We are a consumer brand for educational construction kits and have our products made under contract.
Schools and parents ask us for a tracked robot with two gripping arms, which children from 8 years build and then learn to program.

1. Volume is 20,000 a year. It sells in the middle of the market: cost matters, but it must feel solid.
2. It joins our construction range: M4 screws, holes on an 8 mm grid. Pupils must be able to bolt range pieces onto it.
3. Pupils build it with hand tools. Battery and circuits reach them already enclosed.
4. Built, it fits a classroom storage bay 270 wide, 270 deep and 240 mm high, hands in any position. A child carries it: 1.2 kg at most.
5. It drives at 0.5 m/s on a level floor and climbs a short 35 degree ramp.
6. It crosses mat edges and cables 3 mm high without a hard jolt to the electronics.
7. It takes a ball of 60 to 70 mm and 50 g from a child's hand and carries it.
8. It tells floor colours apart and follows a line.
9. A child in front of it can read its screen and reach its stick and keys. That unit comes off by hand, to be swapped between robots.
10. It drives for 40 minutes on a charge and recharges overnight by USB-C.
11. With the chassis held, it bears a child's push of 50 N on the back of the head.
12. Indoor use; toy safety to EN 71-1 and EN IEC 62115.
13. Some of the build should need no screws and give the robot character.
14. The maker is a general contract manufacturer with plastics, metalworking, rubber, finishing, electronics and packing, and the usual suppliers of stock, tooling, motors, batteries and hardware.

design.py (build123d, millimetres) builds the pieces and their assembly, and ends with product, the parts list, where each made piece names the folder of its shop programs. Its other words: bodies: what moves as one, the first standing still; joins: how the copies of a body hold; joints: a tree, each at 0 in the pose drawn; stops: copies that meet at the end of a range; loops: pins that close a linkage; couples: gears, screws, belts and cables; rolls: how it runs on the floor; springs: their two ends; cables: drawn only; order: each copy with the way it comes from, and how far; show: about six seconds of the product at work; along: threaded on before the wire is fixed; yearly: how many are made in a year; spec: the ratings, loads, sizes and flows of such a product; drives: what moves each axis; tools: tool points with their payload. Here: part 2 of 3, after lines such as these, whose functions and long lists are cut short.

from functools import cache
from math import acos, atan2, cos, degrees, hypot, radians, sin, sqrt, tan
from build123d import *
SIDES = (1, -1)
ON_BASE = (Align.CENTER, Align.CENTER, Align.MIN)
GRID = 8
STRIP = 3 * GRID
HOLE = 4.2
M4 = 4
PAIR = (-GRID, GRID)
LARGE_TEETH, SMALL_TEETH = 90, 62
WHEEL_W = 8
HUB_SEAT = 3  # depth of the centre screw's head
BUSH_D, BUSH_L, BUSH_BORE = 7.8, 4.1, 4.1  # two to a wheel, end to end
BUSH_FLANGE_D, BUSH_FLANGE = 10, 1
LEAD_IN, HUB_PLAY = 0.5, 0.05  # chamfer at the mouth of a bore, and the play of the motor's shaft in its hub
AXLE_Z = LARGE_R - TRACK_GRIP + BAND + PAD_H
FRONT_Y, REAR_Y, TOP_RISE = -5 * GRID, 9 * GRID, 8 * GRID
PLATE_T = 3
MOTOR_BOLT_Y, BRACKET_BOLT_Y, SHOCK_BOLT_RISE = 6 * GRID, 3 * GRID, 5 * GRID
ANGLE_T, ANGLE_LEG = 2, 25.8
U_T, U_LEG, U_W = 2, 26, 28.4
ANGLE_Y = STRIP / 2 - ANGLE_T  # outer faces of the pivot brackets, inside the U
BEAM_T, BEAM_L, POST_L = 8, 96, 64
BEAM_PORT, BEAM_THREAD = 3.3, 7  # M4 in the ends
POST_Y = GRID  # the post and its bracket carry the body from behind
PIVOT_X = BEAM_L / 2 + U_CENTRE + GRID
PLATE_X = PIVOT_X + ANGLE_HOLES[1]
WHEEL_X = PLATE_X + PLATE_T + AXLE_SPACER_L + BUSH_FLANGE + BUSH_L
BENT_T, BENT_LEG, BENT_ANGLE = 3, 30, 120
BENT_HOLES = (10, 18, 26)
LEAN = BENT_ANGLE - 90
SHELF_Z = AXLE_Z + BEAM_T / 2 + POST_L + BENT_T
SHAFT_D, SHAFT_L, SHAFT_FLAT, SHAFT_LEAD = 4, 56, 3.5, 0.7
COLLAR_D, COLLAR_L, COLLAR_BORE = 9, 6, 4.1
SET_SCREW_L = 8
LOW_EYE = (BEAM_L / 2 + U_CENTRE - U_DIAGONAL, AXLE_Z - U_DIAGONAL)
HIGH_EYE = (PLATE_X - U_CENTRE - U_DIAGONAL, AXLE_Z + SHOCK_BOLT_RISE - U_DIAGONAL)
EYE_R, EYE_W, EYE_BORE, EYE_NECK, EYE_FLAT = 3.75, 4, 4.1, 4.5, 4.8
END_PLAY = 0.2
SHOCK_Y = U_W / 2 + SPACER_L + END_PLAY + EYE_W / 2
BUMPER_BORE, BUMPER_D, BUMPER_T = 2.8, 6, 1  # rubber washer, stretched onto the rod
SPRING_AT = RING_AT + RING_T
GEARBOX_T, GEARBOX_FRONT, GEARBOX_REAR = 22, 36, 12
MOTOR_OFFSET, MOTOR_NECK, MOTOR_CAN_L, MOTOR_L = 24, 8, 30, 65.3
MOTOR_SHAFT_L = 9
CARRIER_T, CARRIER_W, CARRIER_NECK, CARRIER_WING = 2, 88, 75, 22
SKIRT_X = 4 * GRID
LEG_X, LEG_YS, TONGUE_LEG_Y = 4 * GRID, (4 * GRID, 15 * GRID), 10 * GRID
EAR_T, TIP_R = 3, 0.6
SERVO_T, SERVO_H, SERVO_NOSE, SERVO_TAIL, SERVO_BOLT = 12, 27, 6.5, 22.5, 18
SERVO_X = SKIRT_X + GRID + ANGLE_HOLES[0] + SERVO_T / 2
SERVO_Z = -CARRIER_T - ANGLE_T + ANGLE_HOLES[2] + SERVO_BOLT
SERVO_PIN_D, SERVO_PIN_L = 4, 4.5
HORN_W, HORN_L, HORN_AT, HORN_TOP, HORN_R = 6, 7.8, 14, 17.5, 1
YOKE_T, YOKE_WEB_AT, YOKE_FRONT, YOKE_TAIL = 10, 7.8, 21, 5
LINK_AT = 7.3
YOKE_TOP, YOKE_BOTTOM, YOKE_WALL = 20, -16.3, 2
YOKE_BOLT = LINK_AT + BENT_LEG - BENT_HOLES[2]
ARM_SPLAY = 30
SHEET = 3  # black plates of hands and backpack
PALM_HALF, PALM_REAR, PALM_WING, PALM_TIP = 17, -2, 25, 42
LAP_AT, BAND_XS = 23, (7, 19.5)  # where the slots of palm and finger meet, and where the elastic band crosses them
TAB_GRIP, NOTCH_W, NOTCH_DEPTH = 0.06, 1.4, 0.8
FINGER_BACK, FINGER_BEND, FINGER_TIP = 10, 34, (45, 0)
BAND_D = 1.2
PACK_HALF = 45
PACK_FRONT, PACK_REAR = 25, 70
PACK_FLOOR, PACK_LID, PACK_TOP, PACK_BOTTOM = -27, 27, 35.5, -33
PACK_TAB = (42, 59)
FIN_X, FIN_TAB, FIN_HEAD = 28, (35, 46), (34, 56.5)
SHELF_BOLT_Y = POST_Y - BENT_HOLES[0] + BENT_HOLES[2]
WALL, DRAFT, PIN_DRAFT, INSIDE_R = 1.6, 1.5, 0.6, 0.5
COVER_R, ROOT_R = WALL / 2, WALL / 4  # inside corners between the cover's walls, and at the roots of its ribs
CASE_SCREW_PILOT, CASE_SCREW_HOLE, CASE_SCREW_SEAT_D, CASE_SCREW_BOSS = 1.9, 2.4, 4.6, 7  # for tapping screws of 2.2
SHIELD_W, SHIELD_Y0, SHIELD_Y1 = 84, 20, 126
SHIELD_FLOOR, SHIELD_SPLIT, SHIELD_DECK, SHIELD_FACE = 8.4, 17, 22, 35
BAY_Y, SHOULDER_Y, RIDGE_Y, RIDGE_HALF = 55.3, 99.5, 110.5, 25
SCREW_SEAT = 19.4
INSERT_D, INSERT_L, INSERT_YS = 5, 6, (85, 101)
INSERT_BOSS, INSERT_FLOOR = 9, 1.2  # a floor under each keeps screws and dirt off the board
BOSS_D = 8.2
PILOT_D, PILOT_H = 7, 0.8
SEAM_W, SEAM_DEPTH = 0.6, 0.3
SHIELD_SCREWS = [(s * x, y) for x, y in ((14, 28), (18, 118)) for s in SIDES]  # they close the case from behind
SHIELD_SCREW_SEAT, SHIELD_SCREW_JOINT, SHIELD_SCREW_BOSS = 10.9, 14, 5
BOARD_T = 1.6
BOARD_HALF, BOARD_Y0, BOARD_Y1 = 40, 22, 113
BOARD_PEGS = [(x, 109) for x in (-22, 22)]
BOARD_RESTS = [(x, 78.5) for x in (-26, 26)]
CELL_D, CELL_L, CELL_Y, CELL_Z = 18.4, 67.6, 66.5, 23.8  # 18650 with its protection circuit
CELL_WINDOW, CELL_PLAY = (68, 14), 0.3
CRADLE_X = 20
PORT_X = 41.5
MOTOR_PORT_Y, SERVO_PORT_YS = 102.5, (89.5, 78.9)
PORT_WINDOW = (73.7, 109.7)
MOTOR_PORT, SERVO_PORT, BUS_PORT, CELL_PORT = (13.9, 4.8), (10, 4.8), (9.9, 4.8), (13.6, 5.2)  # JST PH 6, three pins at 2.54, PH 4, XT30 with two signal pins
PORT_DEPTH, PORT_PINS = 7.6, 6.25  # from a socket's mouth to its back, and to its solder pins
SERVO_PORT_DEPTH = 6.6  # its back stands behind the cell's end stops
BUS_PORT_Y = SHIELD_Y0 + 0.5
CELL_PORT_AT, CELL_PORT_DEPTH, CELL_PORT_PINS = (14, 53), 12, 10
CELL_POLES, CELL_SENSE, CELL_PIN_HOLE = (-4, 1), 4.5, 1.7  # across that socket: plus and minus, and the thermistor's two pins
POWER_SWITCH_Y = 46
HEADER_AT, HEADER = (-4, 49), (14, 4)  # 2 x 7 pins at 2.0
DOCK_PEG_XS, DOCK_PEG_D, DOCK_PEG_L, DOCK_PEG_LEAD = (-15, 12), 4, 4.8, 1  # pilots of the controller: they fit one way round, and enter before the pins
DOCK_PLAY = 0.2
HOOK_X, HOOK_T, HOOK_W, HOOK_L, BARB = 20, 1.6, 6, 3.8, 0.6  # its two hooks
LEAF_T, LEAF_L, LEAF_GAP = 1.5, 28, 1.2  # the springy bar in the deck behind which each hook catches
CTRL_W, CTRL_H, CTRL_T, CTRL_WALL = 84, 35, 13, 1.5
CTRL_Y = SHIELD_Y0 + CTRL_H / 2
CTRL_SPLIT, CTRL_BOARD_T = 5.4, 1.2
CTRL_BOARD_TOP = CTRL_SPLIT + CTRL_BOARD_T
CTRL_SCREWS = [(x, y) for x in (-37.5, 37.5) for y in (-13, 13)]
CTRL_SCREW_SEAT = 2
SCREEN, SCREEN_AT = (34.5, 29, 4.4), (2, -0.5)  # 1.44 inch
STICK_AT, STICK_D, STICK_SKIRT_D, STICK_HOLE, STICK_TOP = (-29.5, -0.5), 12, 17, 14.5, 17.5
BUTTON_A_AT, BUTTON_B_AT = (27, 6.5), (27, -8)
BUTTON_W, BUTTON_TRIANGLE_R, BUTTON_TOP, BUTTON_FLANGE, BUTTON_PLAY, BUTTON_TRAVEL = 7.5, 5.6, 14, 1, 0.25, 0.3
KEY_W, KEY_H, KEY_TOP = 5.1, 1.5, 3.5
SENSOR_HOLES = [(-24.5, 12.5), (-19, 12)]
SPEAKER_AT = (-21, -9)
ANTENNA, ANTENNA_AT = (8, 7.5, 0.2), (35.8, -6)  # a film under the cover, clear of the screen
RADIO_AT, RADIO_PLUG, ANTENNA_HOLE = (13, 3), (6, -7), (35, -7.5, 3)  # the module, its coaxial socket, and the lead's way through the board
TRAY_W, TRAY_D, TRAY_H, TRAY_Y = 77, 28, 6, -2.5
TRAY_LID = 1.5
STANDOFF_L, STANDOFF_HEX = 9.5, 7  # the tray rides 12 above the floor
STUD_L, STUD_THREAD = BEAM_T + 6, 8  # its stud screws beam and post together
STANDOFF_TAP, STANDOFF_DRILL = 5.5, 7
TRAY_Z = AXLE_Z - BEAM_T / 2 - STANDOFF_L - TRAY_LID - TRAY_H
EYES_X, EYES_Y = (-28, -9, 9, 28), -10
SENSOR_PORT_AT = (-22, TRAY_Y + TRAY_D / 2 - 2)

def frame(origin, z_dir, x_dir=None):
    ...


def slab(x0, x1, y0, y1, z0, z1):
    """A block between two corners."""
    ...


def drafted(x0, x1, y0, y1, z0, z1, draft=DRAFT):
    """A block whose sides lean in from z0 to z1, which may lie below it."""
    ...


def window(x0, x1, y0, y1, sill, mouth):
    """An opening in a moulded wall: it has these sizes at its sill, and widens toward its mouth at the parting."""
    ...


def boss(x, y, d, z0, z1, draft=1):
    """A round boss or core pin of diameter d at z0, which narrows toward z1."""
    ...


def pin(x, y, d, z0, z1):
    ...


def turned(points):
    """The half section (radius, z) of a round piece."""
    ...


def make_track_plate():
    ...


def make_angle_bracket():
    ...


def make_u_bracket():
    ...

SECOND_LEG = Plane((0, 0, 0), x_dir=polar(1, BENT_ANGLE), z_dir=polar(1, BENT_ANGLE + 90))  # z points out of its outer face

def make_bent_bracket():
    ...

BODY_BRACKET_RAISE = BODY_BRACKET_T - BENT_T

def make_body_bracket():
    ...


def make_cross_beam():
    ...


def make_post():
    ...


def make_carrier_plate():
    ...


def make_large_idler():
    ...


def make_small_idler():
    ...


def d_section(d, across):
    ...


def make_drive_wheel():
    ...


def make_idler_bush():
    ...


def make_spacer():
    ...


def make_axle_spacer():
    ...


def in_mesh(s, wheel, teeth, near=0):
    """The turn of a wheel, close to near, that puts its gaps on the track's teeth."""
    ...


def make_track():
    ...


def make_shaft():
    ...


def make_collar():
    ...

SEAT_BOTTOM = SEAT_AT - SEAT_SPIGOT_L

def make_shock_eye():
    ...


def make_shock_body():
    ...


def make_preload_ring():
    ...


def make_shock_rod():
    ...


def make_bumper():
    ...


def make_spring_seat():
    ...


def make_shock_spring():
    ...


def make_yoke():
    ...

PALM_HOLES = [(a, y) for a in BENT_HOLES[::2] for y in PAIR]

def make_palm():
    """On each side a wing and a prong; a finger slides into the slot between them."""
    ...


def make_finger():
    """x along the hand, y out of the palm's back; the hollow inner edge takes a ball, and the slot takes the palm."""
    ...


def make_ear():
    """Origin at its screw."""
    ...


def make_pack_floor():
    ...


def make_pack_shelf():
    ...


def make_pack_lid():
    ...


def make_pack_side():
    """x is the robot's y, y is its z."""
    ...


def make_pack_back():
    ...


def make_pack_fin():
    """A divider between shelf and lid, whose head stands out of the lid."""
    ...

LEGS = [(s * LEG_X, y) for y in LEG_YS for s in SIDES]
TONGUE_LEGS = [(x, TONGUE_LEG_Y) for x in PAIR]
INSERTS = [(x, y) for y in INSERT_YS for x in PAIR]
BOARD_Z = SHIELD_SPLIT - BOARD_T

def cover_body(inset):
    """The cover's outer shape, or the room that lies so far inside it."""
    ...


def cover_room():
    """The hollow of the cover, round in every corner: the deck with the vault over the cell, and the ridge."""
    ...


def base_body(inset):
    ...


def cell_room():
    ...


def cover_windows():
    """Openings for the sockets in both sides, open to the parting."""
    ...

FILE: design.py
def cover_seats():
    return [boss(x, y, BOSS_D, SHIELD_DECK + 1, SCREW_SEAT) for x, y in LEGS]


def insert_seat(x, y, mouth, bottom):
    return boss(x, y, INSERT_D, mouth, bottom, PIN_DRAFT)


def cover_pins():
    return [insert_seat(x, y, SHIELD_FACE, SHIELD_FACE - INSERT_L - 1) for x, y in INSERTS]


def base_pins():
    return [boss(x, y, 4.6, 0, SHIELD_SPLIT + PILOT_H, PIN_DRAFT) for x, y in LEGS] + [insert_seat(x, y, 0, SHIELD_FLOOR) for x, y in TONGUE_LEGS]


def base_screw_seats():
    return [pin(x, y, CASE_SCREW_SEAT_D, 0, SHIELD_SCREW_SEAT) for x, y in SHIELD_SCREWS]


def base_windows():
    return [window(-BUS_PORT[0] / 2 - 0.2, BUS_PORT[0] / 2 + 0.2, SHIELD_Y0 - 2, SHIELD_Y0 + 2.5, BOARD_Z - BUS_PORT[1] - 0.2, SHIELD_SPLIT + 1),
            window(-SHIELD_W / 2 - 2, 2.5 - SHIELD_W / 2, POWER_SWITCH_Y - 2.8, POWER_SWITCH_Y + 2.8, BOARD_Z - 3.4, SHIELD_SPLIT + 1)]


@cache
def make_shield_cover():
    ceiling, under_deck = SHIELD_FACE - WALL + 0.3, SHIELD_DECK - WALL + 0.3
    cradles, stops, gussets = [], [], []
    for s in SIDES:
        cradles.append(drafted(s * CRADLE_X - 0.6, s * CRADLE_X + 0.6, CELL_Y - 7, CELL_Y + 7, ceiling, CELL_Z + 5.5, 1))
        x = s * (CELL_L / 2 + 0.85)  # end stops of the cell, stepped to pass over the servo sockets
        with BuildPart(mode=Mode.PRIVATE) as stop:
            add(drafted(x - 0.7, x + 0.7, BAY_Y + 1, CELL_Y + 10, ceiling, SHIELD_SPLIT + 1.5, 0.6))
            add(drafted(x - 2, x + 2, PORT_WINDOW[0] - 1.2, CELL_Y + 12, SHIELD_SPLIT, SHIELD_SPLIT + SERVO_PORT[1] + 1, 0.6), mode=Mode.SUBTRACT)
        stops.append(stop.part)
        gussets += [drafted(min(x, s * 41), max(x, s * 41), y - 0.65, y + 0.65, ceiling, CELL_Z + 2, 0.6) for y in (CELL_Y, CELL_Y + 8.5)]
    with BuildPart(mode=Mode.PRIVATE) as posts:  # for the case's screws; the lower two pass through the board and locate it
        add([boss(x, y, SHIELD_SCREW_BOSS, SHIELD_SCREW_JOINT, SHIELD_FACE, -PIN_DRAFT) for x, y in SHIELD_SCREWS])
        add(cover_body(WALL / 2) + slab(-SHIELD_W, SHIELD_W, 0, SHIELD_Y1, 0, SHIELD_SPLIT), mode=Mode.INTERSECT)
    with BuildPart() as cover:
        add(cover_body(0))
        add(cover_room(), mode=Mode.SUBTRACT)
        add(cradles)
        fillet(cover.edges(Select.NEW), ROOT_R)
        add(cell_room() & slab(-CRADLE_X - 2, CRADLE_X + 2, CELL_Y - 8, CELL_Y + 8, 0, SHIELD_FACE), mode=Mode.SUBTRACT)
        for ribs in (stops, gussets):
            add(ribs)
            fillet(cover.edges(Select.NEW), ROOT_R)
        add(posts.part)
        add([boss(x, y, CASE_SCREW_PILOT, SHIELD_SCREW_JOINT, SHIELD_DECK + (2.5 if y > RIDGE_Y else -1), PIN_DRAFT) for x, y in SHIELD_SCREWS], mode=Mode.SUBTRACT)
        with BuildSketch(Plane.XY.offset(SHIELD_FACE + 1)):  # two seams run down the face from the ridge
            with Locations(*[(s * RIDGE_HALF, (BAY_Y + SHOULDER_Y) / 2) for s in SIDES]):
                Rectangle(SEAM_W, SHOULDER_Y - BAY_Y - 4)
        extrude(amount=-1 - SEAM_DEPTH, mode=Mode.SUBTRACT)
        add([boss(x, y, 11, under_deck, SHIELD_SPLIT) for x, y in LEGS])
        add([boss(x, y, INSERT_BOSS, ceiling, SHIELD_FACE - INSERT_L - 1 - INSERT_FLOOR) for x, y in INSERTS])
        add(cover_seats() + cover_windows(), mode=Mode.SUBTRACT)
        add([pin(x, y, 4.3, 0, SHIELD_DECK) for x, y in LEGS], mode=Mode.SUBTRACT)
        add([pin(x, y, PILOT_D + 0.2, 0, SHIELD_SPLIT + PILOT_H) for x, y in LEGS[2:]], mode=Mode.SUBTRACT)  # the base's pilots bear up the screws' seats
        add(cover_pins(), mode=Mode.SUBTRACT)
        add([pin(x, CTRL_Y, DOCK_PEG_D, 0, SHIELD_DECK) for x in DOCK_PEG_XS], mode=Mode.SUBTRACT)
        leaf_x = HOOK_X + DOCK_PLAY / 2
        with BuildSketch(Plane.XY.offset(SHIELD_DECK)):
            for middle, width in ((HOOK_X - HOOK_T / 2, HOOK_T + DOCK_PLAY), (leaf_x + LEAF_T + LEAF_GAP / 2, LEAF_GAP)):
                with Locations(*[(s * middle, CTRL_Y) for s in SIDES]):
                    RectangleRounded(width, LEAF_L, 0.5)
        extrude(amount=-WALL, mode=Mode.SUBTRACT)
        with Locations((*HEADER_AT, SHIELD_DECK)):
            Box(HEADER[0] + 1, HEADER[1] + 1, 2 * WALL + 1, mode=Mode.SUBTRACT)
    return cover.part


@cache
def make_shield_base():
    floor = SHIELD_FLOOR + WALL - 0.3
    with BuildPart(mode=Mode.PRIVATE) as cradles:
        for s in SIDES:
            add(drafted(s * CRADLE_X - 0.7, s * CRADLE_X + 0.7, CELL_Y - 6, CELL_Y + 6, floor, SHIELD_SPLIT - 0.5, 1))
        add(cell_room().moved(Pos(0, 0, CELL_PLAY)), mode=Mode.SUBTRACT)
    with BuildPart() as base:
        add(base_body(0))
        add(base_body(WALL), mode=Mode.SUBTRACT)
        add(cradles.part)
        add([boss(x, y, BOSS_D + 0.4, SHIELD_FLOOR + 0.3, 0) for x, y in LEGS] + [boss(x, y, INSERT_BOSS + 0.3, SHIELD_FLOOR + 0.3, 0) for x, y in TONGUE_LEGS])
        add([boss(x, y, BOSS_D + 0.4, floor, BOARD_Z) for x, y in LEGS[:2]])
        add([boss(x, y, BOSS_D + 0.4, floor, SHIELD_SPLIT) for x, y in LEGS[2:]])
        add([drafted(x - 3.5, x + 3.5, y, SHIELD_Y1 - 0.8, floor, SHIELD_SPLIT, 1) for x, y in LEGS[2:]])
        add([boss(x, y, PILOT_D, SHIELD_SPLIT, SHIELD_SPLIT + PILOT_H) for x, y in LEGS[2:]])
        add([boss(x, y, 3.8, floor, BOARD_Z) for x, y in BOARD_PEGS + BOARD_RESTS])
        add([boss(x, y, CASE_SCREW_BOSS + 0.6, floor, SHIELD_SCREW_JOINT) for x, y in SHIELD_SCREWS])
        add([boss(x, y, 2, BOARD_Z, SHIELD_SPLIT + 0.5) for x, y in BOARD_PEGS])
        add(base_pins() + base_windows() + base_screw_seats(), mode=Mode.SUBTRACT)
        add([pin(x, y, CASE_SCREW_HOLE, 0, SHIELD_SCREW_JOINT) for x, y in SHIELD_SCREWS], mode=Mode.SUBTRACT)
    return base.part


def shield_board_outline():
    with BuildSketch() as outline:
        with Locations((0, (BOARD_Y0 + BOARD_Y1) / 2)):
            RectangleRounded(2 * BOARD_HALF, BOARD_Y1 - BOARD_Y0, 2)
        with Locations((0, CELL_Y)):
            RectangleRounded(*CELL_WINDOW, 1, mode=Mode.SUBTRACT)
    return outline.sketch


SHIELD_BOARD_HOLES = [(x, y, 4.3) for x, y in LEGS[:2]]
SHIELD_BOARD_PASSAGES = [(x, y, 2.2) for x, y in BOARD_PEGS] + [(x, y, SHIELD_SCREW_BOSS + 0.4) for x, y in SHIELD_SCREWS[:2]]


def bare_board(outline, holes, thickness):
    with BuildPart() as board:
        extrude(outline, amount=thickness)
        add([pin(x, y, d, 0, thickness) for x, y, d in holes], mode=Mode.SUBTRACT)
    return board.part


@cache
def make_shield_board():
    cell_pins = [(CELL_PORT_AT[0] + x, CELL_PORT_AT[1] - CELL_PORT_PINS, CELL_PIN_HOLE) for x in CELL_POLES]
    return bare_board(shield_board_outline(), SHIELD_BOARD_HOLES + SHIELD_BOARD_PASSAGES + cell_pins, BOARD_T)


# ======================================================================== Controller
def controller_body(inset, side):
    """The half of the case above (1) or below (-1) its parting, or the room that lies so far inside it."""
    with BuildPart() as body:
        with BuildSketch(Plane.XY.offset(CTRL_SPLIT)):
            RectangleRounded(CTRL_W - 2 * inset, CTRL_H - 2 * inset, 3.5 - inset)
        extrude(amount=(CTRL_T - inset if side > 0 else inset) - CTRL_SPLIT, taper=DRAFT)
        fillet(body.edges().group_by(Axis.Z)[-1 if side > 0 else 0], INSIDE_R if inset else 0.8)
    return body.part


def button_outline(square, grow=0):
    with BuildSketch() as outline:
        if square:
            RectangleRounded(BUTTON_W + 2 * grow, BUTTON_W + 2 * grow, 1.5 + grow)
        else:
            RegularPolygon(BUTTON_TRIANGLE_R + 2 * grow, 3)
            fillet(outline.vertices(), 1.2 + grow)
    return outline.sketch


HOME_Z, HOME_W, HOME_H = CTRL_BOARD_TOP + 1.9, 7, 2.4


def controller_cover_windows():
    return [window(CTRL_W / 2 - 2.5, CTRL_W / 2 + 2, -HOME_W / 2 - BUTTON_PLAY, HOME_W / 2 + BUTTON_PLAY, HOME_Z + HOME_H / 2 + BUTTON_PLAY, CTRL_SPLIT - 1)]


def controller_base_windows():
    usb = window(-CTRL_W / 2 - 2, 2.5 - CTRL_W / 2, -4.65, 4.65, CTRL_SPLIT - 3.5, CTRL_SPLIT + 1)
    return [usb] + [window(SPEAKER_AT[0] + dx - 0.65, SPEAKER_AT[0] + dx + 0.65, -CTRL_H / 2 - 2, 2.5 - CTRL_H / 2, 2.4, CTRL_SPLIT + 1) for dx in (-4, 0, 4)]


BARB_AT = -WALL - BARB / tan(radians(35))  # its ramp lets go when the controller is pulled
HOOK_BACK = HOOK_X - HOOK_T + HOOK_L * tan(radians(PIN_DRAFT))  # at its tip
HOOK_SECTION = [(HOOK_X - HOOK_T, 0), (HOOK_BACK, 0.4 - HOOK_L), (HOOK_BACK + 0.4, -HOOK_L), (HOOK_X, -HOOK_L), (HOOK_X + BARB, BARB_AT - 0.25),
                (HOOK_X + BARB, BARB_AT), (HOOK_X, -WALL), (HOOK_X, 0)]


def hook_windows():
    """Openings in the floor through which the core forms the barbs."""
    return [slab(x, x + 2 * BARB, -HOOK_W / 2, HOOK_W / 2, BARB_AT, CTRL_WALL + 0.5) for x in (HOOK_X, -HOOK_X - 2 * BARB)]


def peg_cores():
    return [boss(x, 0, 1.6, CTRL_WALL, 1.8 - DOCK_PEG_L) for x in DOCK_PEG_XS]


def controller_screw_seats():
    return [pin(x, y, CASE_SCREW_SEAT_D, -1, CTRL_SCREW_SEAT) for x, y in CTRL_SCREWS]


@cache
def make_controller_cover():
    with BuildPart() as cover:
        add(controller_body(0, 1))
        add(controller_body(CTRL_WALL, 1), mode=Mode.SUBTRACT)
        add([boss(x, y, 4.8, CTRL_T - CTRL_WALL + 0.3, CTRL_BOARD_TOP) for x, y in CTRL_SCREWS])
        add([boss(x, y, CASE_SCREW_PILOT, CTRL_BOARD_TOP, CTRL_T - 1, PIN_DRAFT) for x, y in CTRL_SCREWS] + controller_cover_windows(), mode=Mode.SUBTRACT)
        with BuildSketch(Plane.XY.offset(CTRL_T)):
            with Locations(STICK_AT):
                Circle(STICK_HOLE / 2)
            with Locations(BUTTON_A_AT):
                add(button_outline(True, BUTTON_PLAY))
            with Locations(BUTTON_B_AT):
                add(button_outline(False, BUTTON_PLAY))
            with Locations(*SENSOR_HOLES):
                Circle(1.3)  # microphone and light sensor
        extrude(amount=-CTRL_WALL, mode=Mode.SUBTRACT)
    return cover.part


@cache
def make_controller_base():
    with BuildPart() as base:
        add(controller_body(0, -1))
        add(controller_body(CTRL_WALL, -1), mode=Mode.SUBTRACT)
        add([boss(x, y, CASE_SCREW_BOSS, CTRL_WALL - 0.3, CTRL_SPLIT) for x, y in CTRL_SCREWS])
        add([boss(x, 0, DOCK_PEG_D - DOCK_PLAY, 0, -DOCK_PEG_L, PIN_DRAFT) for x in DOCK_PEG_XS])
        chamfer(base.edges().group_by(Axis.Z)[0], DOCK_PEG_LEAD)
        add(peg_cores() + hook_windows(), mode=Mode.SUBTRACT)
        with BuildSketch(Plane.XZ):
            Polygon(*HOOK_SECTION, align=None)
            mirror(about=Plane.YZ)
        extrude(amount=HOOK_W / 2, both=True)
        add([boss(x, y, CASE_SCREW_HOLE + 0.1, CTRL_SPLIT, 0, PIN_DRAFT) for x, y in CTRL_SCREWS] + controller_screw_seats() + controller_base_windows(), mode=Mode.SUBTRACT)
        with Locations((HEADER_AT[0], HEADER_AT[1] - CTRL_Y, 0)):
            Box(HEADER[0] + 1, HEADER[1] + 1, 2 * CTRL_WALL + 1, mode=Mode.SUBTRACT)
    return base.part


def controller_board_outline():
    with BuildSketch() as outline:
        RectangleRounded(CTRL_W - 2 * CTRL_WALL - 0.6, CTRL_H - 2 * CTRL_WALL - 0.6, 2)
    return outline.sketch


CTRL_BOARD_HOLES = [(x, y, CASE_SCREW_HOLE) for x, y in CTRL_SCREWS]


@cache
def make_controller_board():
    return bare_board(controller_board_outline(), CTRL_BOARD_HOLES + [ANTENNA_HOLE], CTRL_BOARD_T)


STEM_W, STEM_FROM, STEM_TOP, STEM_GRIP = 2, 10.5, 13.5, 0.04
STICK_SKIRT_AT = 9.3


@cache
def make_joystick_cap():
    with BuildPart() as cap:
        revolve(turned([(0, STEM_FROM), (2.2, STEM_FROM), (2.3, STICK_TOP - 1.6), (STICK_D / 2 - 1.6, STICK_TOP - 1.6), (STICK_D / 2 - 1.4, STICK_SKIRT_AT),
                        (STICK_SKIRT_D / 2, STICK_SKIRT_AT), (STICK_SKIRT_D / 2, STICK_SKIRT_AT + 1), (STICK_D / 2, STICK_SKIRT_AT + 1.5),
                        (STICK_D / 2 - 0.2, STICK_TOP), (0, STICK_TOP)]), Axis.Z)
        fillet(cap.edges().group_by(Axis.Z)[-1], 1)
        with Locations((0, 0, STEM_FROM)):
            Box(STEM_W - STEM_GRIP, STEM_W - STEM_GRIP, STEM_TOP - STEM_FROM, align=ON_BASE, mode=Mode.SUBTRACT)
    return cap.part


BUTTON_AT = CTRL_BOARD_TOP + KEY_TOP  # a cap lies on its plunger, with 0.4 of play under the cover


def button(square):
    with BuildPart() as cap:
        extrude(Pos(0, 0, BUTTON_AT) * button_outline(square, 1), amount=BUTTON_FLANGE)
        extrude(Pos(0, 0, BUTTON_AT + BUTTON_FLANGE) * button_outline(square), amount=BUTTON_TOP - BUTTON_AT - BUTTON_FLANGE)
        fillet(cap.edges().group_by(Axis.Z)[-1], 0.5)
    return cap.part


@cache
def make_square_button():
    return button(True)


@cache
def make_triangle_button():
    return button(False)


@cache
def make_home_button():
    """z points out through the side wall; its flange's underside is z = 0."""
    with BuildPart() as cap:
        with BuildSketch():
            RectangleRounded(HOME_W + 3, HOME_H + 0.8, 0.6)
        extrude(amount=BUTTON_FLANGE)
        with BuildSketch(Plane.XY.offset(BUTTON_FLANGE)):
            RectangleRounded(HOME_W, HOME_H, 0.8)
        extrude(amount=2.4)
    return cap.part


# ======================================================================== Floor sensor
def tray_body(inset):
    with BuildPart() as body:
        with BuildSketch(Plane.XY.offset(TRAY_H)):
            with Locations((0, TRAY_Y)):
                RectangleRounded(TRAY_W - 2 * inset, TRAY_D - 2 * inset, 2.5 - inset)
        extrude(amount=inset - TRAY_H, taper=1)
        fillet(body.edges().group_by(Axis.Z)[0], INSIDE_R)
    return body.part


@cache
def make_sensor_tray():
    with BuildPart() as tray:
        add(tray_body(0))
        add(tray_body(WALL), mode=Mode.SUBTRACT)
        add([boss(x, 0, BOSS_D, WALL - 0.3, TRAY_H - BOARD_T) for x in PAIR] + [boss(s * 33, 6, 3.4, WALL - 0.3, TRAY_H - BOARD_T) for s in SIDES])
        with Locations(*[(x, 0) for x in PAIR]):
            Hole(4.3 / 2)
        with BuildSketch():
            with Locations(*[(x, EYES_Y) for x in EYES_X]):
                RectangleRounded(10, 6, 1.5)  # a window for each colour sensor and its lamp
        extrude(amount=WALL, mode=Mode.SUBTRACT)
    return tray.part


@cache
def make_sensor_lid():
    """It lies on the tray's rim and the board, with a notch for the socket and its plug."""
    with BuildPart() as lid:
        with BuildSketch():
            with Locations((0, TRAY_Y)):
                RectangleRounded(TRAY_W, TRAY_D, 2.5)
            with Locations((SENSOR_PORT_AT[0], SENSOR_PORT_AT[1] - PORT_DEPTH - 0.2)):
                Rectangle(BUS_PORT[0] + 0.4, TRAY_D, align=(Align.CENTER, Align.MIN), mode=Mode.SUBTRACT)
            with Locations(*[(x, 0) for x in PAIR]):
                Circle(4.3 / 2, mode=Mode.SUBTRACT)
        extrude(amount=TRAY_LID)
    return lid.part


STUD_TOP = STANDOFF_L + STUD_L


@cache
def make_standoff():
    with BuildPart() as standoff:
        with BuildSketch():
            RegularPolygon(STANDOFF_HEX / 2, 6, major_radius=False)
        extrude(amount=STANDOFF_L)
        revolve(turned([(0, STANDOFF_L), (M4 / 2, STANDOFF_L), (M4 / 2, STUD_TOP - LEAD_IN), (M4 / 2 - LEAD_IN, STUD_TOP), (0, STUD_TOP)]), Axis.Z)
        revolve(turned([(0, STANDOFF_DRILL), (BEAM_PORT / 2, STANDOFF_DRILL - 0.6), (BEAM_PORT / 2, STANDOFF_TAP), (M4 / 2, STANDOFF_TAP), (M4 / 2, 0), (0, 0)]),
                Axis.Z, mode=Mode.SUBTRACT)
    return standoff.part


def sensor_board_outline():
    with BuildSketch() as outline:
        with Locations((0, TRAY_Y)):
            RectangleRounded(TRAY_W - 2 * WALL - 0.4, TRAY_D - 2 * WALL - 0.4, 1)
    return outline.sketch


SENSOR_BOARD_HOLES = [(x, 0, 4.3) for x in PAIR]


@cache
def make_sensor_board():
    return bare_board(sensor_board_outline(), SENSOR_BOARD_HOLES, BOARD_T)


# ======================================================================== Bought units
# Gearmotor: origin where the shaft leaves the mounting face, z along the shaft, the can toward -x.
GEARBOX_THREADS = ([((-MOTOR_OFFSET, y, 0), (-MOTOR_OFFSET, y, -6)) for y in PAIR]
                   + [((x, s * STRIP / 2, -4), (x, s * (STRIP / 2 - 5), -4)) for x in PAIR for s in SIDES])


@cache
def make_gearbox():
    with BuildPart() as box:
        add(slab(-GEARBOX_FRONT, GEARBOX_REAR, -STRIP / 2, STRIP / 2, -GEARBOX_T, 0))
        chamfer(box.edges().filter_by(Axis.Z), 0.8)
        with BuildSketch(Plane.XY.offset(-GEARBOX_T)):
            with Locations((-MOTOR_OFFSET, 0)):
                RectangleRounded(STRIP - 1, STRIP - 1, 8)
        extrude(amount=-MOTOR_NECK)
        add([Solid.make_cylinder(M4 / 2, (Vector(b) - Vector(a)).length, Plane(a, z_dir=Vector(b) - Vector(a))) for a, b in GEARBOX_THREADS], mode=Mode.SUBTRACT)
        add(pin(0, 0, SHAFT_D + 0.06, -18, 0), mode=Mode.SUBTRACT)
        add([pin(-16, y, 4, -2, 0) for y in PAIR] + [Solid.make_cylinder(2, 1.5, Plane((-GEARBOX_FRONT, y, -7), z_dir=(1, 0, 0))) for y in PAIR], mode=Mode.SUBTRACT)  # case screws
    return box.part


ENCODER_PORT = frame((-MOTOR_OFFSET, -MOTOR_PORT[1] / 2, -MOTOR_L), (0, 1, 0), (0, 0, -1))


def plug_room(width, height):
    return [slab(-5, 0, 0.6 - width / 2, width / 2 - 0.6, 0.6, height - 0.6), slab(-3.5, 0, -1, 1, 1, height)]


@cache
def make_motor_can():
    """A size 180 motor with the encoder's cap on its tail, and the socket in that cap."""
    start = -GEARBOX_T - MOTOR_NECK
    with BuildPart() as can:
        with BuildSketch(Plane.XY.offset(start)):
            with Locations((-MOTOR_OFFSET, 0)):
                Circle(10.2)
                Rectangle(15.4, 21, mode=Mode.INTERSECT)
        extrude(amount=-MOTOR_CAN_L)
        add(pin(-MOTOR_OFFSET, 0, 15, -MOTOR_L, start - MOTOR_CAN_L))
        add([ENCODER_PORT * room for room in plug_room(*MOTOR_PORT)], mode=Mode.SUBTRACT)
    return can.part


@cache
def make_motor_shaft():
    with BuildPart() as shaft:
        add(pin(0, 0, SHAFT_D, -18, 0.5))
        extrude(Pos(0, 0, 0.5) * d_section(SHAFT_D, SHAFT_FLAT), amount=MOTOR_SHAFT_L - 0.5)
        chamfer(shaft.edges().group_by(Axis.Z)[-1], 0.2)
        add(pin(0, 0, 2.5, 1.5, MOTOR_SHAFT_L), mode=Mode.SUBTRACT)
    return shaft.part

@cache
def make_servo_case():
    with BuildPart() as case:
        add(slab(-SERVO_TAIL, SERVO_NOSE, -SERVO_T / 2, SERVO_T / 2, -SERVO_H / 2, SERVO_H / 2))
        fillet(case.edges().filter_by(Axis.Z).group_by(Axis.X)[-1], 3.5)
        add(pin(0, 0, SERVO_PIN_D, -SERVO_H / 2 - SERVO_PIN_L, 0))
        add(pin(0, 0, 4.86, 3, SERVO_H), mode=Mode.SUBTRACT)
        with BuildSketch(Plane.XZ):
            with Locations(*[(-SERVO_BOLT, z) for z in PAIR]):
                Circle(HOLE / 2)
        extrude(amount=SERVO_T, both=True, mode=Mode.SUBTRACT)
    return case.part


@cache
def make_servo_horn():
    with BuildPart() as horn:
        add(pin(0, 0, 4.8, 3, HORN_AT))
        with BuildSketch(Plane.XY.offset(HORN_AT)):
            with Locations(((HORN_L - HORN_W / 2) / 2, 0)):
                SlotOverall(HORN_L + HORN_W / 2, HORN_W)
        extrude(amount=HORN_TOP - HORN_AT)
        fillet(horn.edges().group_by(Axis.Z)[-1], HORN_R)
        add(pin(0, 0, 2.5, 10, HORN_TOP), mode=Mode.SUBTRACT)
    return horn.part


@cache
def make_cell():
    with BuildPart() as cell:
        Cylinder(CELL_D / 2, CELL_L)
        fillet(cell.edges().filter_by(GeomType.CIRCLE), 1)
    return cell.part


@cache
def make_socket(width, height, depth=PORT_DEPTH):
    """A side-entry socket on z = 0 with its mouth at x = 0, facing +x, and a keyway in its roof."""
    with BuildPart() as socket:
        add(slab(-depth, 0, -width / 2, width / 2, 0, height))
        add(plug_room(width, height), mode=Mode.SUBTRACT)
    return socket.part


PLUG_OUT, PLUG_GRIP = 5, 0.03


@cache
def make_plug(width, height):
    with BuildPart() as plug:
        half = (width + PLUG_GRIP) / 2 - 0.6
        add([slab(-5, PLUG_OUT - 1, -half, half, 0.6, height - 0.6), slab(-3, PLUG_OUT - 1, -0.8, 0.8, 1, height - 0.1),
             slab(PLUG_OUT - 1, PLUG_OUT, -width / 2, width / 2, 0.3, height - 0.3)])
    return plug.part


@cache
def make_block(length, width, height):
    with BuildPart() as block:
        Box(length, width, height, align=ON_BASE)
    return block.part


HEADER_TOP = SHIELD_DECK + CTRL_SPLIT - 4.3


HEADER_PINS = [(x, y) for x in range(-6, 7, 2) for y in (-1, 1)]


def header_pins(z0, z1):
    return [slab(x - 0.25, x + 0.25, y - 0.25, y + 0.25, z0, z1) for x, y in HEADER_PINS]


@cache
def make_dock_header():
    with BuildPart() as header:
        Box(*HEADER, HEADER_TOP - SHIELD_SPLIT, align=ON_BASE)
        add(header_pins(0, HEADER_TOP - SHIELD_SPLIT + 3.2))
    return header.part


@cache
def make_dock_socket():
    with BuildPart() as socket:
        Box(*HEADER, 4.3, align=ON_BASE)
        add(header_pins(0, 3.6), mode=Mode.SUBTRACT)
        add([drafted(x - 0.7, x + 0.7, y - 0.7, y + 0.7, 0, 0.5, 45) for x, y in HEADER_PINS], mode=Mode.SUBTRACT)  # funnels
    return socket.part


@cache
def make_usb_socket():
    """USB-C receptacle, 8.9 x 3.2, its mouth at z = 0."""
    with BuildPart() as usb:
        with BuildSketch():
            SlotOverall(8.9, 3.2)
        extrude(amount=-7.3)
        with BuildSketch():
            SlotOverall(8.34, 2.56)
            Rectangle(6.7, 0.7, mode=Mode.SUBTRACT)
        extrude(amount=-6.2, mode=Mode.SUBTRACT)
    return usb.part


@cache
def make_key_body():
    with BuildPart() as key:
        Box(KEY_W, KEY_W, KEY_H, align=ON_BASE)
        add(pin(0, 0, 2.5, KEY_H - 1 - BUTTON_TRAVEL, KEY_H), mode=Mode.SUBTRACT)
    return key.part


@cache
def make_key_plunger():
    with BuildPart() as plunger:
        add(pin(0, 0, 2.4, KEY_H - 1, KEY_TOP))
    return plunger.part


HOME_SWITCH_L, HOME_STEM = 3, 0.5


@cache
def make_home_switch():
    """It stands on the board's edge and is pushed from the side; z = 0 is the tip of its plunger."""
    with BuildPart() as switch:
        with Locations((0, 0, -HOME_STEM - HOME_SWITCH_L)):
            Box(6, 2 * (HOME_Z - CTRL_BOARD_TOP), HOME_SWITCH_L, align=ON_BASE)
        add(pin(0, 0, 2.1, -HOME_STEM - 1 - BUTTON_TRAVEL, 0), mode=Mode.SUBTRACT)
    return switch.part


@cache
def make_home_plunger():
    with BuildPart() as plunger:
        add(pin(0, 0, 2, -HOME_STEM - 1, 0))
    return plunger.part


STICK_PIVOT = 1.2


@cache
def make_stick_body():
    with BuildPart() as body:
        Box(6.2, 6.2, 2.2, align=ON_BASE)
        with Locations((0, 0, STICK_PIVOT)):
            Sphere(1.05, mode=Mode.SUBTRACT)
        add(pin(0, 0, 1.8, STICK_PIVOT, 3), mode=Mode.SUBTRACT)
    return body.part


@cache
def make_stick_stem():
    with BuildPart() as stem:
        with Locations((0, 0, STICK_PIVOT)):
            Sphere(1)
        add([pin(0, 0, 1.3, STICK_PIVOT, 3), slab(-STEM_W / 2, STEM_W / 2, -STEM_W / 2, STEM_W / 2, 2.8, STEM_TOP - CTRL_BOARD_TOP)])
    return stem.part


@cache
def make_power_switch():
    """A slide switch on z = 0 with its knob toward +x."""
    with BuildPart() as switch:
        add([slab(-4, 0, -4.5, 4.5, 0, 3.5), slab(0, 3.5, -2, 0, 0.8, 2.8)])
    return switch.part


def elastic(points):
    with BuildPart() as band:
        with BuildLine():
            path = FilletPolyline(*points, radius=0.9, close=True)
        with BuildSketch(Plane(path @ 0, z_dir=path % 0)):
            Circle(BAND_D / 2)
        sweep()
    return band.part


@cache
def make_hand_band():
    """Twice across the backs of the fingers, and under each wing of the palm."""
    r = BAND_D / 2
    wing, back = PALM_WING - NOTCH_DEPTH + r, FINGER_BACK - NOTCH_DEPTH + r
    down = [(PALM_HALF + SHEET + 0.3, back), (wing, SHEET + 0.3), (wing, -r - 0.3)]
    half = [(BAND_XS[0], y, z) for y, z in down] + [(BAND_XS[1], y, z) for y, z in down[::-1]]
    return elastic(half + [(a, -b, c) for a, b, c in half[::-1]])


@cache
def make_side_band():
    r = BAND_D / 2
    ys, zs = (PACK_TAB[0] + NOTCH_DEPTH - r - 0.1, PACK_TAB[1] - NOTCH_DEPTH + r + 0.1), (PACK_FLOOR - r, SHEET + r)
    return elastic([(0, ys[0], zs[0]), (0, ys[1], zs[0]), (0, ys[1], zs[1]), (0, ys[0], zs[1])])


@cache
def make_top_band():
    """From the lid's tab over the side plate to the fin; x outward from the side plate's face, y from the tab's middle."""
    r, middle = BAND_D / 2, sum(PACK_TAB) / 2
    y, fin = (PACK_TAB[1] - PACK_TAB[0]) / 2 - NOTCH_DEPTH + r + 0.1, FIN_X - PACK_HALF - r - 0.2
    half = [(r, y, PACK_LID - r), (r, y, PACK_TOP + r), (FIN_X + SHEET - PACK_HALF + 2, middle - FIN_HEAD[0] + r + 0.3, PACK_TOP + r), (fin, middle - FIN_HEAD[0] + r + 0.3, PACK_TOP + r)]
    return elastic(half + [(a, -b, c) for a, b, c in half[::-1]])


# ======================================================================== Standard fasteners
@cache
def make_button_screw(length):
    """ISO 7380, M4."""
    with BuildPart() as screw:
        with BuildSketch(Plane.XZ):
            with BuildLine():
                Polyline((1.6, 2.2), (0, 2.2), (0, -length), (1.55, -length), (2, 0.45 - length), (2, 0), (3.8, 0), (3.8, 0.35))
                RadiusArc((3.8, 0.35), (1.6, 2.2), -4.2)
            make_face()
        revolve(axis=Axis.Z)
        with BuildSketch(Plane.XY.offset(2.2)):
            RegularPolygon(1.25, 6, major_radius=False)
        extrude(amount=-1.3, mode=Mode.SUBTRACT)
    return screw.part


def cross_screw(section, top, recess):
    with BuildPart() as screw:
        revolve(turned(section), Axis.Z)
        with BuildSketch(Plane.XY.offset(top)):
            Rectangle(recess, 0.6)
            Rectangle(0.6, recess)
        extrude(amount=-1, mode=Mode.SUBTRACT)
    return screw.part


@cache
def make_pan_screw(length):
    """ISO 7045, M2.5."""
    return cross_screw([(0, -length), (0.95, -length), (1.25, 0.3 - length), (1.25, 0), (2.5, 0), (2.5, 0.95), (2.1, 1.65), (1.45, 2.1), (0, 2.1)], 2.1, 2.6)


@cache
def make_set_screw():
    """Countersunk, M3."""
    return cross_screw([(0, -SET_SCREW_L), (1.2, -SET_SCREW_L), (1.5, 0.3 - SET_SCREW_L), (1.5, -1.65), (2.75, -0.3), (2.75, 0), (0, 0)], 0, 2.8)


@cache
def make_tapping_screw():
    return cross_screw([(0, -9.5), (0.2, -9.5), (1.1, -7.75), (1.1, 0), (2.1, 0), (2.1, 1), (1.4, 1.8), (0, 1.8)], 1.8, 2.2)


@cache
def make_nut(locking=False):
    """ISO 4032 or ISO 10511, M4."""
    crown = [(3.3, 3.2), (3.3, 4.5), (2.8, 5), (2, 5)] if locking else [(2, 3.2)]
    with BuildPart() as nut:
        revolve(turned([(2, 0), (3.5, 0), (4.1, 0.4), (4.1, 2.8), (3.5, 3.2), *crown]), Axis.Z)
        with BuildSketch():
            RegularPolygon(3.501, 6, major_radius=False)
        extrude(amount=5, mode=Mode.INTERSECT)
    return nut.part


@cache
def make_insert():
    with BuildPart() as insert:
        add(pin(0, 0, INSERT_D, -INSERT_L, 0))
        Hole(M4 / 2)
    return insert.part


# ======================================================================== Where everything stands
X, Y, Z = Vector(1, 0, 0), Vector(0, 1, 0), Vector(0, 0, 1)
BEND = Vector(0, POST_Y - BENT_HOLES[0], SHELF_Z)
BODY = Pos(BEND) * Rot(90 - LEAN, 0, 0) * Pos(0, -GRID - BENT_HOLES[2], CARRIER_T)
CTRL = BODY * Pos(0, CTRL_Y, SHIELD_DECK)
PACK = Pos(0, 0, SHELF_Z)
TRAY = Pos(0, POST_Y, TRAY_Z)
UNIT = [(s, e) for s in SIDES for e in (-1, 1)]  # each side, front and rear


def upright(x, y=0, z=AXLE_Z):
    """A flat piece that stands fore and aft, its z toward +x."""
    return frame((x, y, z), X, Y)


def axle(s, x, y, rise=0):
    """On a line across the robot, z pointing outward."""
    return frame((s * x, y, AXLE_Z + rise), s * X, Y)


IDLERS = [(s, y, rise) for s in SIDES for y, rise in ((FRONT_Y, 0), (0, TOP_RISE))]
BUSH_OUT = BUSH_FLANGE + BUSH_L
SHAFT_AT = [(s, x, z, flat) for s in SIDES for (x, z), flat in (((PIVOT_X, AXLE_Z), -1), (LOW_EYE, -1), (HIGH_EYE, 1))]
COLLAR_Y = (U_W / 2 + END_PLAY / 2 + COLLAR_L / 2, *[SHOCK_Y + EYE_W / 2 + END_PLAY + COLLAR_L / 2] * 2)
COLLARS = [frame((s * x, e * COLLAR_Y[k % 3], z), Y, flat * Z) for k, (s, x, z, flat) in enumerate(SHAFT_AT) for e in (-1, 1)]
SHOCKS = [frame((s * LOW_EYE[0], e * SHOCK_Y, LOW_EYE[1]), (s * (HIGH_EYE[0] - LOW_EYE[0]), 0, HIGH_EYE[1] - LOW_EYE[1]),
                (HIGH_EYE[1] - LOW_EYE[1], 0, s * (LOW_EYE[0] - HIGH_EYE[0]))) for s, e in UNIT]
SERVOS = [BODY * frame((s * SERVO_X, 0, SERVO_Z), Y, Z) for s in SIDES]
ARMS = [servo * Rot(0, 0, s * ARM_SPLAY) for s, servo in zip(SIDES, SERVOS)]
LINKS = [arm * frame((LINK_AT + BENT_LEG, -s * YOKE_T / 2, 0), s * Z, -X) for s, arm in zip(SIDES, ARMS)]
HANDS = [link * SECOND_LEG.location for link in LINKS]
KEYS = [CTRL * Pos(*at, 0) for at in (BUTTON_A_AT, BUTTON_B_AT)]
HOME = CTRL * frame((CTRL_W / 2 - CTRL_WALL - BUTTON_FLANGE - 0.4, 0, HOME_Z), X, Y)
STICK = CTRL * Pos(*STICK_AT, 0)
ON_BOARD = Pos(0, 0, CTRL_BOARD_TOP)


def side_port(s, y):
    return BODY * frame((s * PORT_X, y, SHIELD_SPLIT), Z, s * X)


MOTOR_PORTS = [side_port(s, MOTOR_PORT_Y) for s in SIDES]
ENCODER_PORTS = [axle(s, PLATE_X, REAR_Y) * ENCODER_PORT for s in SIDES]
SERVO_PORTS = [side_port(s, y) for y in SERVO_PORT_YS for s in SIDES]
BUS_PORTS = [BODY * frame((0, BUS_PORT_Y, BOARD_Z), -Z, -Y), TRAY * frame((*SENSOR_PORT_AT, TRAY_H), Z, Y)]
CELL_SOCKET = BODY * frame((*CELL_PORT_AT, BOARD_Z), -Z, Y)

# The front axles, the hub screws, the studs of the standoffs and the threads of the shocks are set with thread-locking compound, on the first three as a dry patch
# M4 joints: name -> (screw length, grip of the nut or None where it screws into a thread, seats of the heads)
BOLTS = {}
for s, side in zip(SIDES, ("left", "right")):
    k = SIDES.index(s)
    outside = PLATE_X + PLATE_T
    BOLTS |= {
        f"{side} pivot brackets": (10, PLATE_T + ANGLE_T, [axle(s, outside, e * BRACKET_BOLT_Y, z) for e in (-1, 1) for z in PAIR]),
        f"{side} shock bracket": (12, PLATE_T + U_T, [frame((s * (PLATE_X - U_T), y, AXLE_Z + SHOCK_BOLT_RISE), -s * X, Y) for y in PAIR]),
        f"{side} motor": (8, None, [axle(s, outside, MOTOR_BOLT_Y, z) for z in PAIR]),
        f"{side} front axle": (25, None, [axle(s, WHEEL_X + BUSH_OUT, FRONT_Y)]),
        f"{side} top axle": (30, WHEEL_X + BUSH_OUT - PLATE_X, [axle(s, WHEEL_X + BUSH_OUT, 0, TOP_RISE)]),
        f"{side} beam end": (8, None, [axle(s, BEAM_L / 2 + U_T, y) for y in PAIR]),
        f"{side} skirt": (12, BENT_T + CARRIER_T + ANGLE_T, [BODY * Pos(s * SKIRT_X + x, GRID, BENT_T) for x in PAIR]),
        f"{side} servo": (22, SERVO_T + ANGLE_T, [SERVOS[k] * frame((-SERVO_BOLT, s * SERVO_T / 2, z), s * Y, X) for z in PAIR]),
        f"{side} link": (18, YOKE_T + BENT_T, [ARMS[k] * frame((YOKE_BOLT, s * YOKE_T / 2, z), s * Y, X) for z in PAIR]),
        f"{side} palm": (10, SHEET + BENT_T, [HANDS[k] * Pos(a, y, SHEET) for a, y in PALM_HOLES]),
    }
BOLTS |= {
    "sensor": (12, None, [TRAY * frame((x, 0, 0), -Z, X) for x in PAIR]),
    "post": (12, None, [Pos(x, POST_Y, SHELF_Z + BODY_BRACKET_RAISE) for x in PAIR]),
    "carrier": (8, None, [BODY * Pos(x, y, 0) for y in (GRID, 3 * GRID) for x in PAIR]),
    "shield": (25, SCREW_SEAT + CARRIER_T, [BODY * Pos(x, y, SCREW_SEAT) for x, y in LEGS[:2]]),
    "ears": (30, SCREW_SEAT + EAR_T, [BODY * Pos(x, y, SCREW_SEAT) for x, y in LEGS[2:]]),
    "tongue": (8, None, [BODY * frame((x, y, -CARRIER_T), -Z, X) for x, y in TONGUE_LEGS]),
    "shelf": (10, SHEET + BENT_T, [PACK * Pos(x, SHELF_BOLT_Y, SHEET) for x in PAIR]),
}
SCREW_LENGTHS = sorted({length for length, _, _ in BOLTS.values()})


def screws(length):
    return [seat * make_button_screw(length) for own, _, seats in BOLTS.values() if own == length for seat in seats]


def locking(joint):
    return joint.endswith(("shock bracket", "top axle"))


def nuts(lock):
    return [seat * frame((0, 0, -grip), -Z, X) * make_nut(lock) for joint, (_, grip, seats) in BOLTS.items() if grip and locking(joint) == lock for seat in seats]


if __name__ == "__main__":
    assembly = Compound(children=[
        Pos(0, 0, AXLE_Z) * make_cross_beam(),  # Cross beam-1
        frame((0, POST_Y, AXLE_Z + (BEAM_T + POST_L) / 2), -Y, Z) * make_post(),  # Post-1
        *[frame((s * BEAM_L / 2, 0, AXLE_Z), Z, s * X) * make_u_bracket() for s in SIDES],  # U bracket
        *[frame((s * PLATE_X, 0, AXLE_Z + SHOCK_BOLT_RISE), Z, -s * X) * make_u_bracket() for s in SIDES],  # U bracket
        *[upright(s * (PLATE_X + PLATE_T / 2) - PLATE_T / 2) * make_track_plate() for s in SIDES],  # Track plate
        *[frame((s * PLATE_X, e * ANGLE_Y, AXLE_Z), -s * e * Z, -s * X) * make_angle_bracket() for s, e in UNIT],  # Angle bracket
        *[BODY * frame((s * (SERVO_X - SERVO_T / 2), 0, -CARRIER_T - ANGLE_T), s * Y, -s * X) * make_angle_bracket() for s in SIDES],  # Angle bracket
        frame(BEND, -X, Y) * make_body_bracket(),  # Body bracket-1
        *[BODY * frame((s * SKIRT_X, GRID - BENT_HOLES[2], BENT_T), -X, Y) * make_bent_bracket() for s in SIDES],  # Bent bracket
        *[link * make_bent_bracket() for link in LINKS],  # Bent bracket
        BODY * Pos(0, 0, -CARRIER_T) * make_carrier_plate(),  # Carrier plate-1
        *[axle(s, PLATE_X, REAR_Y) * make_gearbox() for s in SIDES],  # Gearbox
        *[axle(s, PLATE_X, REAR_Y) * make_motor_can() for s in SIDES],  # Motor can
        *[axle(s, PLATE_X, REAR_Y) * in_mesh(s, 1, LARGE_TEETH, 45) * make_motor_shaft() for s in SIDES],  # Motor shaft
        *[axle(s, WHEEL_X, REAR_Y) * in_mesh(s, 1, LARGE_TEETH, 45) * make_drive_wheel() for s in SIDES],  # Drive wheel
        *[axle(s, WHEEL_X + WHEEL_W / 2 - HUB_SEAT, REAR_Y) * make_pan_screw(12) for s in SIDES],  # Hub screw
        *[axle(s, WHEEL_X, FRONT_Y) * in_mesh(s, 0, LARGE_TEETH) * make_large_idler() for s in SIDES],  # Large idler
        *[axle(s, WHEEL_X, 0, TOP_RISE) * in_mesh(s, 2, SMALL_TEETH) * make_small_idler() for s in SIDES],  # Small idler
        *[axle(s, WHEEL_X, y, rise) * Rot(turn, 0, 0) * Pos(0, 0, -BUSH_OUT) * make_idler_bush() for s, y, rise in IDLERS for turn in (0, 180)],  # Idler bush
        *[axle(s, PLATE_X + PLATE_T, y, rise) * make_axle_spacer() for s, y, rise in IDLERS],  # Axle spacer
        *[frame((s * x, e * U_W / 2, z), e * Y, X) * make_spacer() for s in SIDES for x, z in (LOW_EYE, HIGH_EYE) for e in (-1, 1)],  # Spacer
        *[upright(s * WHEEL_X) * make_track() for s in SIDES],  # Track
        *[frame((s * x, 0, z), Y, flat * Z) * make_shaft() for s, x, z, flat in SHAFT_AT],  # Shaft
        *[place * make_collar() for place in COLLARS],  # Collar
        *[place * frame((SHAFT_FLAT - SHAFT_D / 2 + SET_SCREW_L, 0, 0), X, Y) * make_set_screw() for place in COLLARS],  # Set screw
        *[place * make_shock_eye() for place in SHOCKS],  # Shock eye
        *[place * make_shock_body() for place in SHOCKS],  # Shock body
        *[place * make_preload_ring() for place in SHOCKS],  # Preload ring
        *[place * make_shock_rod() for place in SHOCKS],  # Shock rod
        *[place * Pos(0, 0, SEAT_BOTTOM - BUMPER_T) * make_bumper() for place in SHOCKS],  # Bumper
        *[place * make_spring_seat() for place in SHOCKS],  # Spring seat
        *[place * Pos(0, 0, SPRING_AT) * make_shock_spring() for place in SHOCKS],  # Shock spring
        TRAY * make_sensor_tray(),  # Sensor tray-1
        TRAY * Pos(0, 0, TRAY_H - BOARD_T) * make_sensor_board(),  # Sensor board-1
        TRAY * Pos(0, 0, TRAY_H) * make_sensor_lid(),  # Sensor lid-1
        *[TRAY * Pos(x, 0, TRAY_H + TRAY_LID) * make_standoff() for x in PAIR],  # Standoff
        *[place * make_servo_case() for place in SERVOS],  # Servo case
        *[place * make_servo_horn() for place in ARMS],  # Servo horn
        *[place * make_yoke() for place in ARMS],  # Yoke
        *[place * Pos(0, 0, YOKE_TOP - 0.04) * make_pan_screw(8) for place in ARMS],  # Horn screw
        *[place * make_palm() for place in HANDS],  # Palm
        *[place * frame((0, e * (PALM_HALF + SHEET / 2), 0), -Y, X) * make_finger() for place in HANDS for e in (-1, 1)],  # Finger
        *[place * make_hand_band() for place in HANDS],  # Hand band
        BODY * make_shield_base(),  # Shield base-1
        BODY * Pos(0, 0, BOARD_Z) * make_shield_board(),  # Shield board-1
        BODY * make_shield_cover(),  # Shield cover-1
        BODY * frame((0, CELL_Y, CELL_Z), X, Y) * make_cell(),  # Cell-1
        *[BODY * Pos(x, y, SHIELD_FACE) * make_insert() for x, y in INSERTS],  # Insert
        *[BODY * frame((x, y, 0), -Z, X) * make_insert() for x, y in TONGUE_LEGS],  # Insert
        *[place * make_socket(*MOTOR_PORT) for place in MOTOR_PORTS],  # Motor socket
        *[place * make_plug(*MOTOR_PORT) for place in MOTOR_PORTS + ENCODER_PORTS],  # Motor plug
        *[place * make_socket(*SERVO_PORT, SERVO_PORT_DEPTH) for place in SERVO_PORTS],  # Servo socket
        *[place * make_plug(*SERVO_PORT) for place in SERVO_PORTS[:2]],  # Servo plug
        *[place * make_socket(*BUS_PORT) for place in BUS_PORTS],  # Bus socket
        *[place * make_plug(*BUS_PORT) for place in BUS_PORTS],  # Bus plug
        CELL_SOCKET * make_socket(*CELL_PORT, CELL_PORT_DEPTH),  # Cell socket-1
        CELL_SOCKET * make_plug(*CELL_PORT),  # Cell plug-1
        BODY * frame((0.3 - BOARD_HALF, POWER_SWITCH_Y, BOARD_Z), -Z, -X) * make_power_switch(),  # Power switch-1
        BODY * Pos(*HEADER_AT, SHIELD_SPLIT) * make_dock_header(),  # Dock header-1
        BODY * Pos(*HEADER_AT, HEADER_TOP) * make_dock_socket(),  # Dock socket-1
        *[BODY * frame((s * LEG_X, LEG_YS[1], -EAR_T * (s > 0)), s * Z, s * X) * make_ear() for s in SIDES],  # Ear
        CTRL * make_controller_base(),  # Controller base-1
        CTRL * Pos(0, 0, CTRL_SPLIT) * make_controller_board(),  # Controller board-1
        CTRL * make_controller_cover(),  # Controller cover-1
        *[CTRL * frame((x, y, CTRL_SCREW_SEAT), -Z, X) * make_tapping_screw() for x, y in CTRL_SCREWS],  # Case screw
        *[BODY * frame((x, y, SHIELD_SCREW_SEAT), -Z, X) * make_tapping_screw() for x, y in SHIELD_SCREWS],  # Case screw
        CTRL * Pos(*ANTENNA_AT, CTRL_T - CTRL_WALL - ANTENNA[2]) * make_block(*ANTENNA),  # Antenna-1
        CTRL * Pos(*SCREEN_AT, CTRL_BOARD_TOP) * make_block(*SCREEN),  # Screen-1
        CTRL * Pos(*SPEAKER_AT, CTRL_SPLIT - 3) * make_block(15, 11, 3),  # Speaker-1
        CTRL * frame((0.5 - CTRL_W / 2, 0, CTRL_SPLIT - 1.6), -X, Y) * make_usb_socket(),  # USB socket-1
        STICK * ON_BOARD * make_stick_body(),  # Stick switch-1
        STICK * ON_BOARD * make_stick_stem(),  # Stick stem-1
        STICK * make_joystick_cap(),  # Joystick cap-1
        *[place * ON_BOARD * make_key_body() for place in KEYS],  # Key switch
        *[place * ON_BOARD * make_key_plunger() for place in KEYS],  # Key plunger
        KEYS[0] * make_square_button(),  # Square button-1
        KEYS[1] * make_triangle_button(),  # Triangle button-1
        HOME * make_home_switch(),  # Home switch-1
        HOME * make_home_plunger(),  # Home plunger-1
        HOME * make_home_button(),  # Home button-1
        PACK * make_pack_shelf(),  # Pack shelf-1
        PACK * Pos(0, 0, PACK_FLOOR) * make_pack_floor(),  # Pack floor-1
        PACK * Pos(0, 0, PACK_LID) * make_pack_lid(),  # Pack lid-1
        PACK * frame((0, PACK_REAR + SHEET, 0), -Y, X) * make_pack_back(),  # Pack back-1
        *[upright(s * (PACK_HALF - SHEET / 2), 0, SHELF_Z) * make_pack_side() for s in SIDES],  # Pack side
        *[upright(s * (FIN_X + SHEET / 2), 0, SHELF_Z) * make_pack_fin() for s in SIDES],  # Pack fin
        *[PACK * Pos(s * (PACK_HALF + BAND_D / 2), 0, 0) * make_side_band() for s in SIDES],  # Side band
        *[PACK * frame((s * PACK_HALF, sum(PACK_TAB) / 2, 0), Z, s * X) * make_top_band() for s in SIDES],  # Top band
        *screws(8),  # Screw M4x8
        *screws(10),  # Screw M4x10
        *screws(12),  # Screw M4x12
        *screws(18),  # Screw M4x18
        *screws(22),  # Screw M4x22
        *screws(25),  # Screw M4x25
        *screws(30),  # Screw M4x30
        *nuts(False),  # Nut
        *nuts(True),  # Lock nut
    ])

# ======================================================================== The product
def named(piece, *numbers):
    return [f"{piece}-{n}" for n in numbers]


def fasteners():
    """For each M4 joint, the names of its screws and of its nuts."""
    counts, names = {}, {}

    def take(piece, many):
        counts[piece] = counts.get(piece, 0) + many
        return named(piece, *range(counts[piece] - many + 1, counts[piece] + 1))

    for joint, (length, grip, seats) in BOLTS.items():
        names[joint] = (take(f"Screw M4x{length}", len(seats)), take("Lock nut" if locking(joint) else "Nut", len(seats)) if grip else [])
    return names


FASTENERS = fasteners()


def bolted(*joints):
    return [copy for joint in joints for kind in FASTENERS[joint] for copy in kind]


def point(place, x=0, y=0, z=0):
    return [round(v, 3) for v in (place * Pos(x, y, z)).position]


def way(place, x=0, y=0, z=1):
    return [round(v, 6) for v in (place * Pos(x, y, z)).position - place.position]


def put(copies, direction=None, travel=30):
    copies = [copies] if isinstance(copies, str) else copies
    return {"put": copies, "from": list(direction), "travel": travel} if direction else {"put": copies}


def fasten(joint):
    length, _, seats = BOLTS[joint]
    heads, tails = FASTENERS[joint]
    return [put(heads, way(seats[0]), length + 1)] + ([put(tails, way(seats[0], z=-1), 9)] if tails else [])


def group(name, *steps):
    return {"group": name, "steps": list(steps)}


def made(folder, material, finish, **more):
    return {"folder": folder, "material": material, "finish": finish, **more}


def bought(name, finish, material, grams, **more):
    return {"bought": name, "finish": finish, "material": material, "grams": grams, **more}


def thread(d, pitch, start, end, male=False):
    return {"male": male, "d": d, "pitch": pitch, "from": list(start), "to": list(end)}


def along_z(d, pitch, z0, z1, male=False):
    return thread(d, pitch, (0, 0, z0), (0, 0, z1), male)


def beam_threads(length):
    return [thread(M4, 0.7, (s * length / 2, y, 0), (s * (length / 2 - BEAM_THREAD), y, 0)) for s in SIDES for y in PAIR]
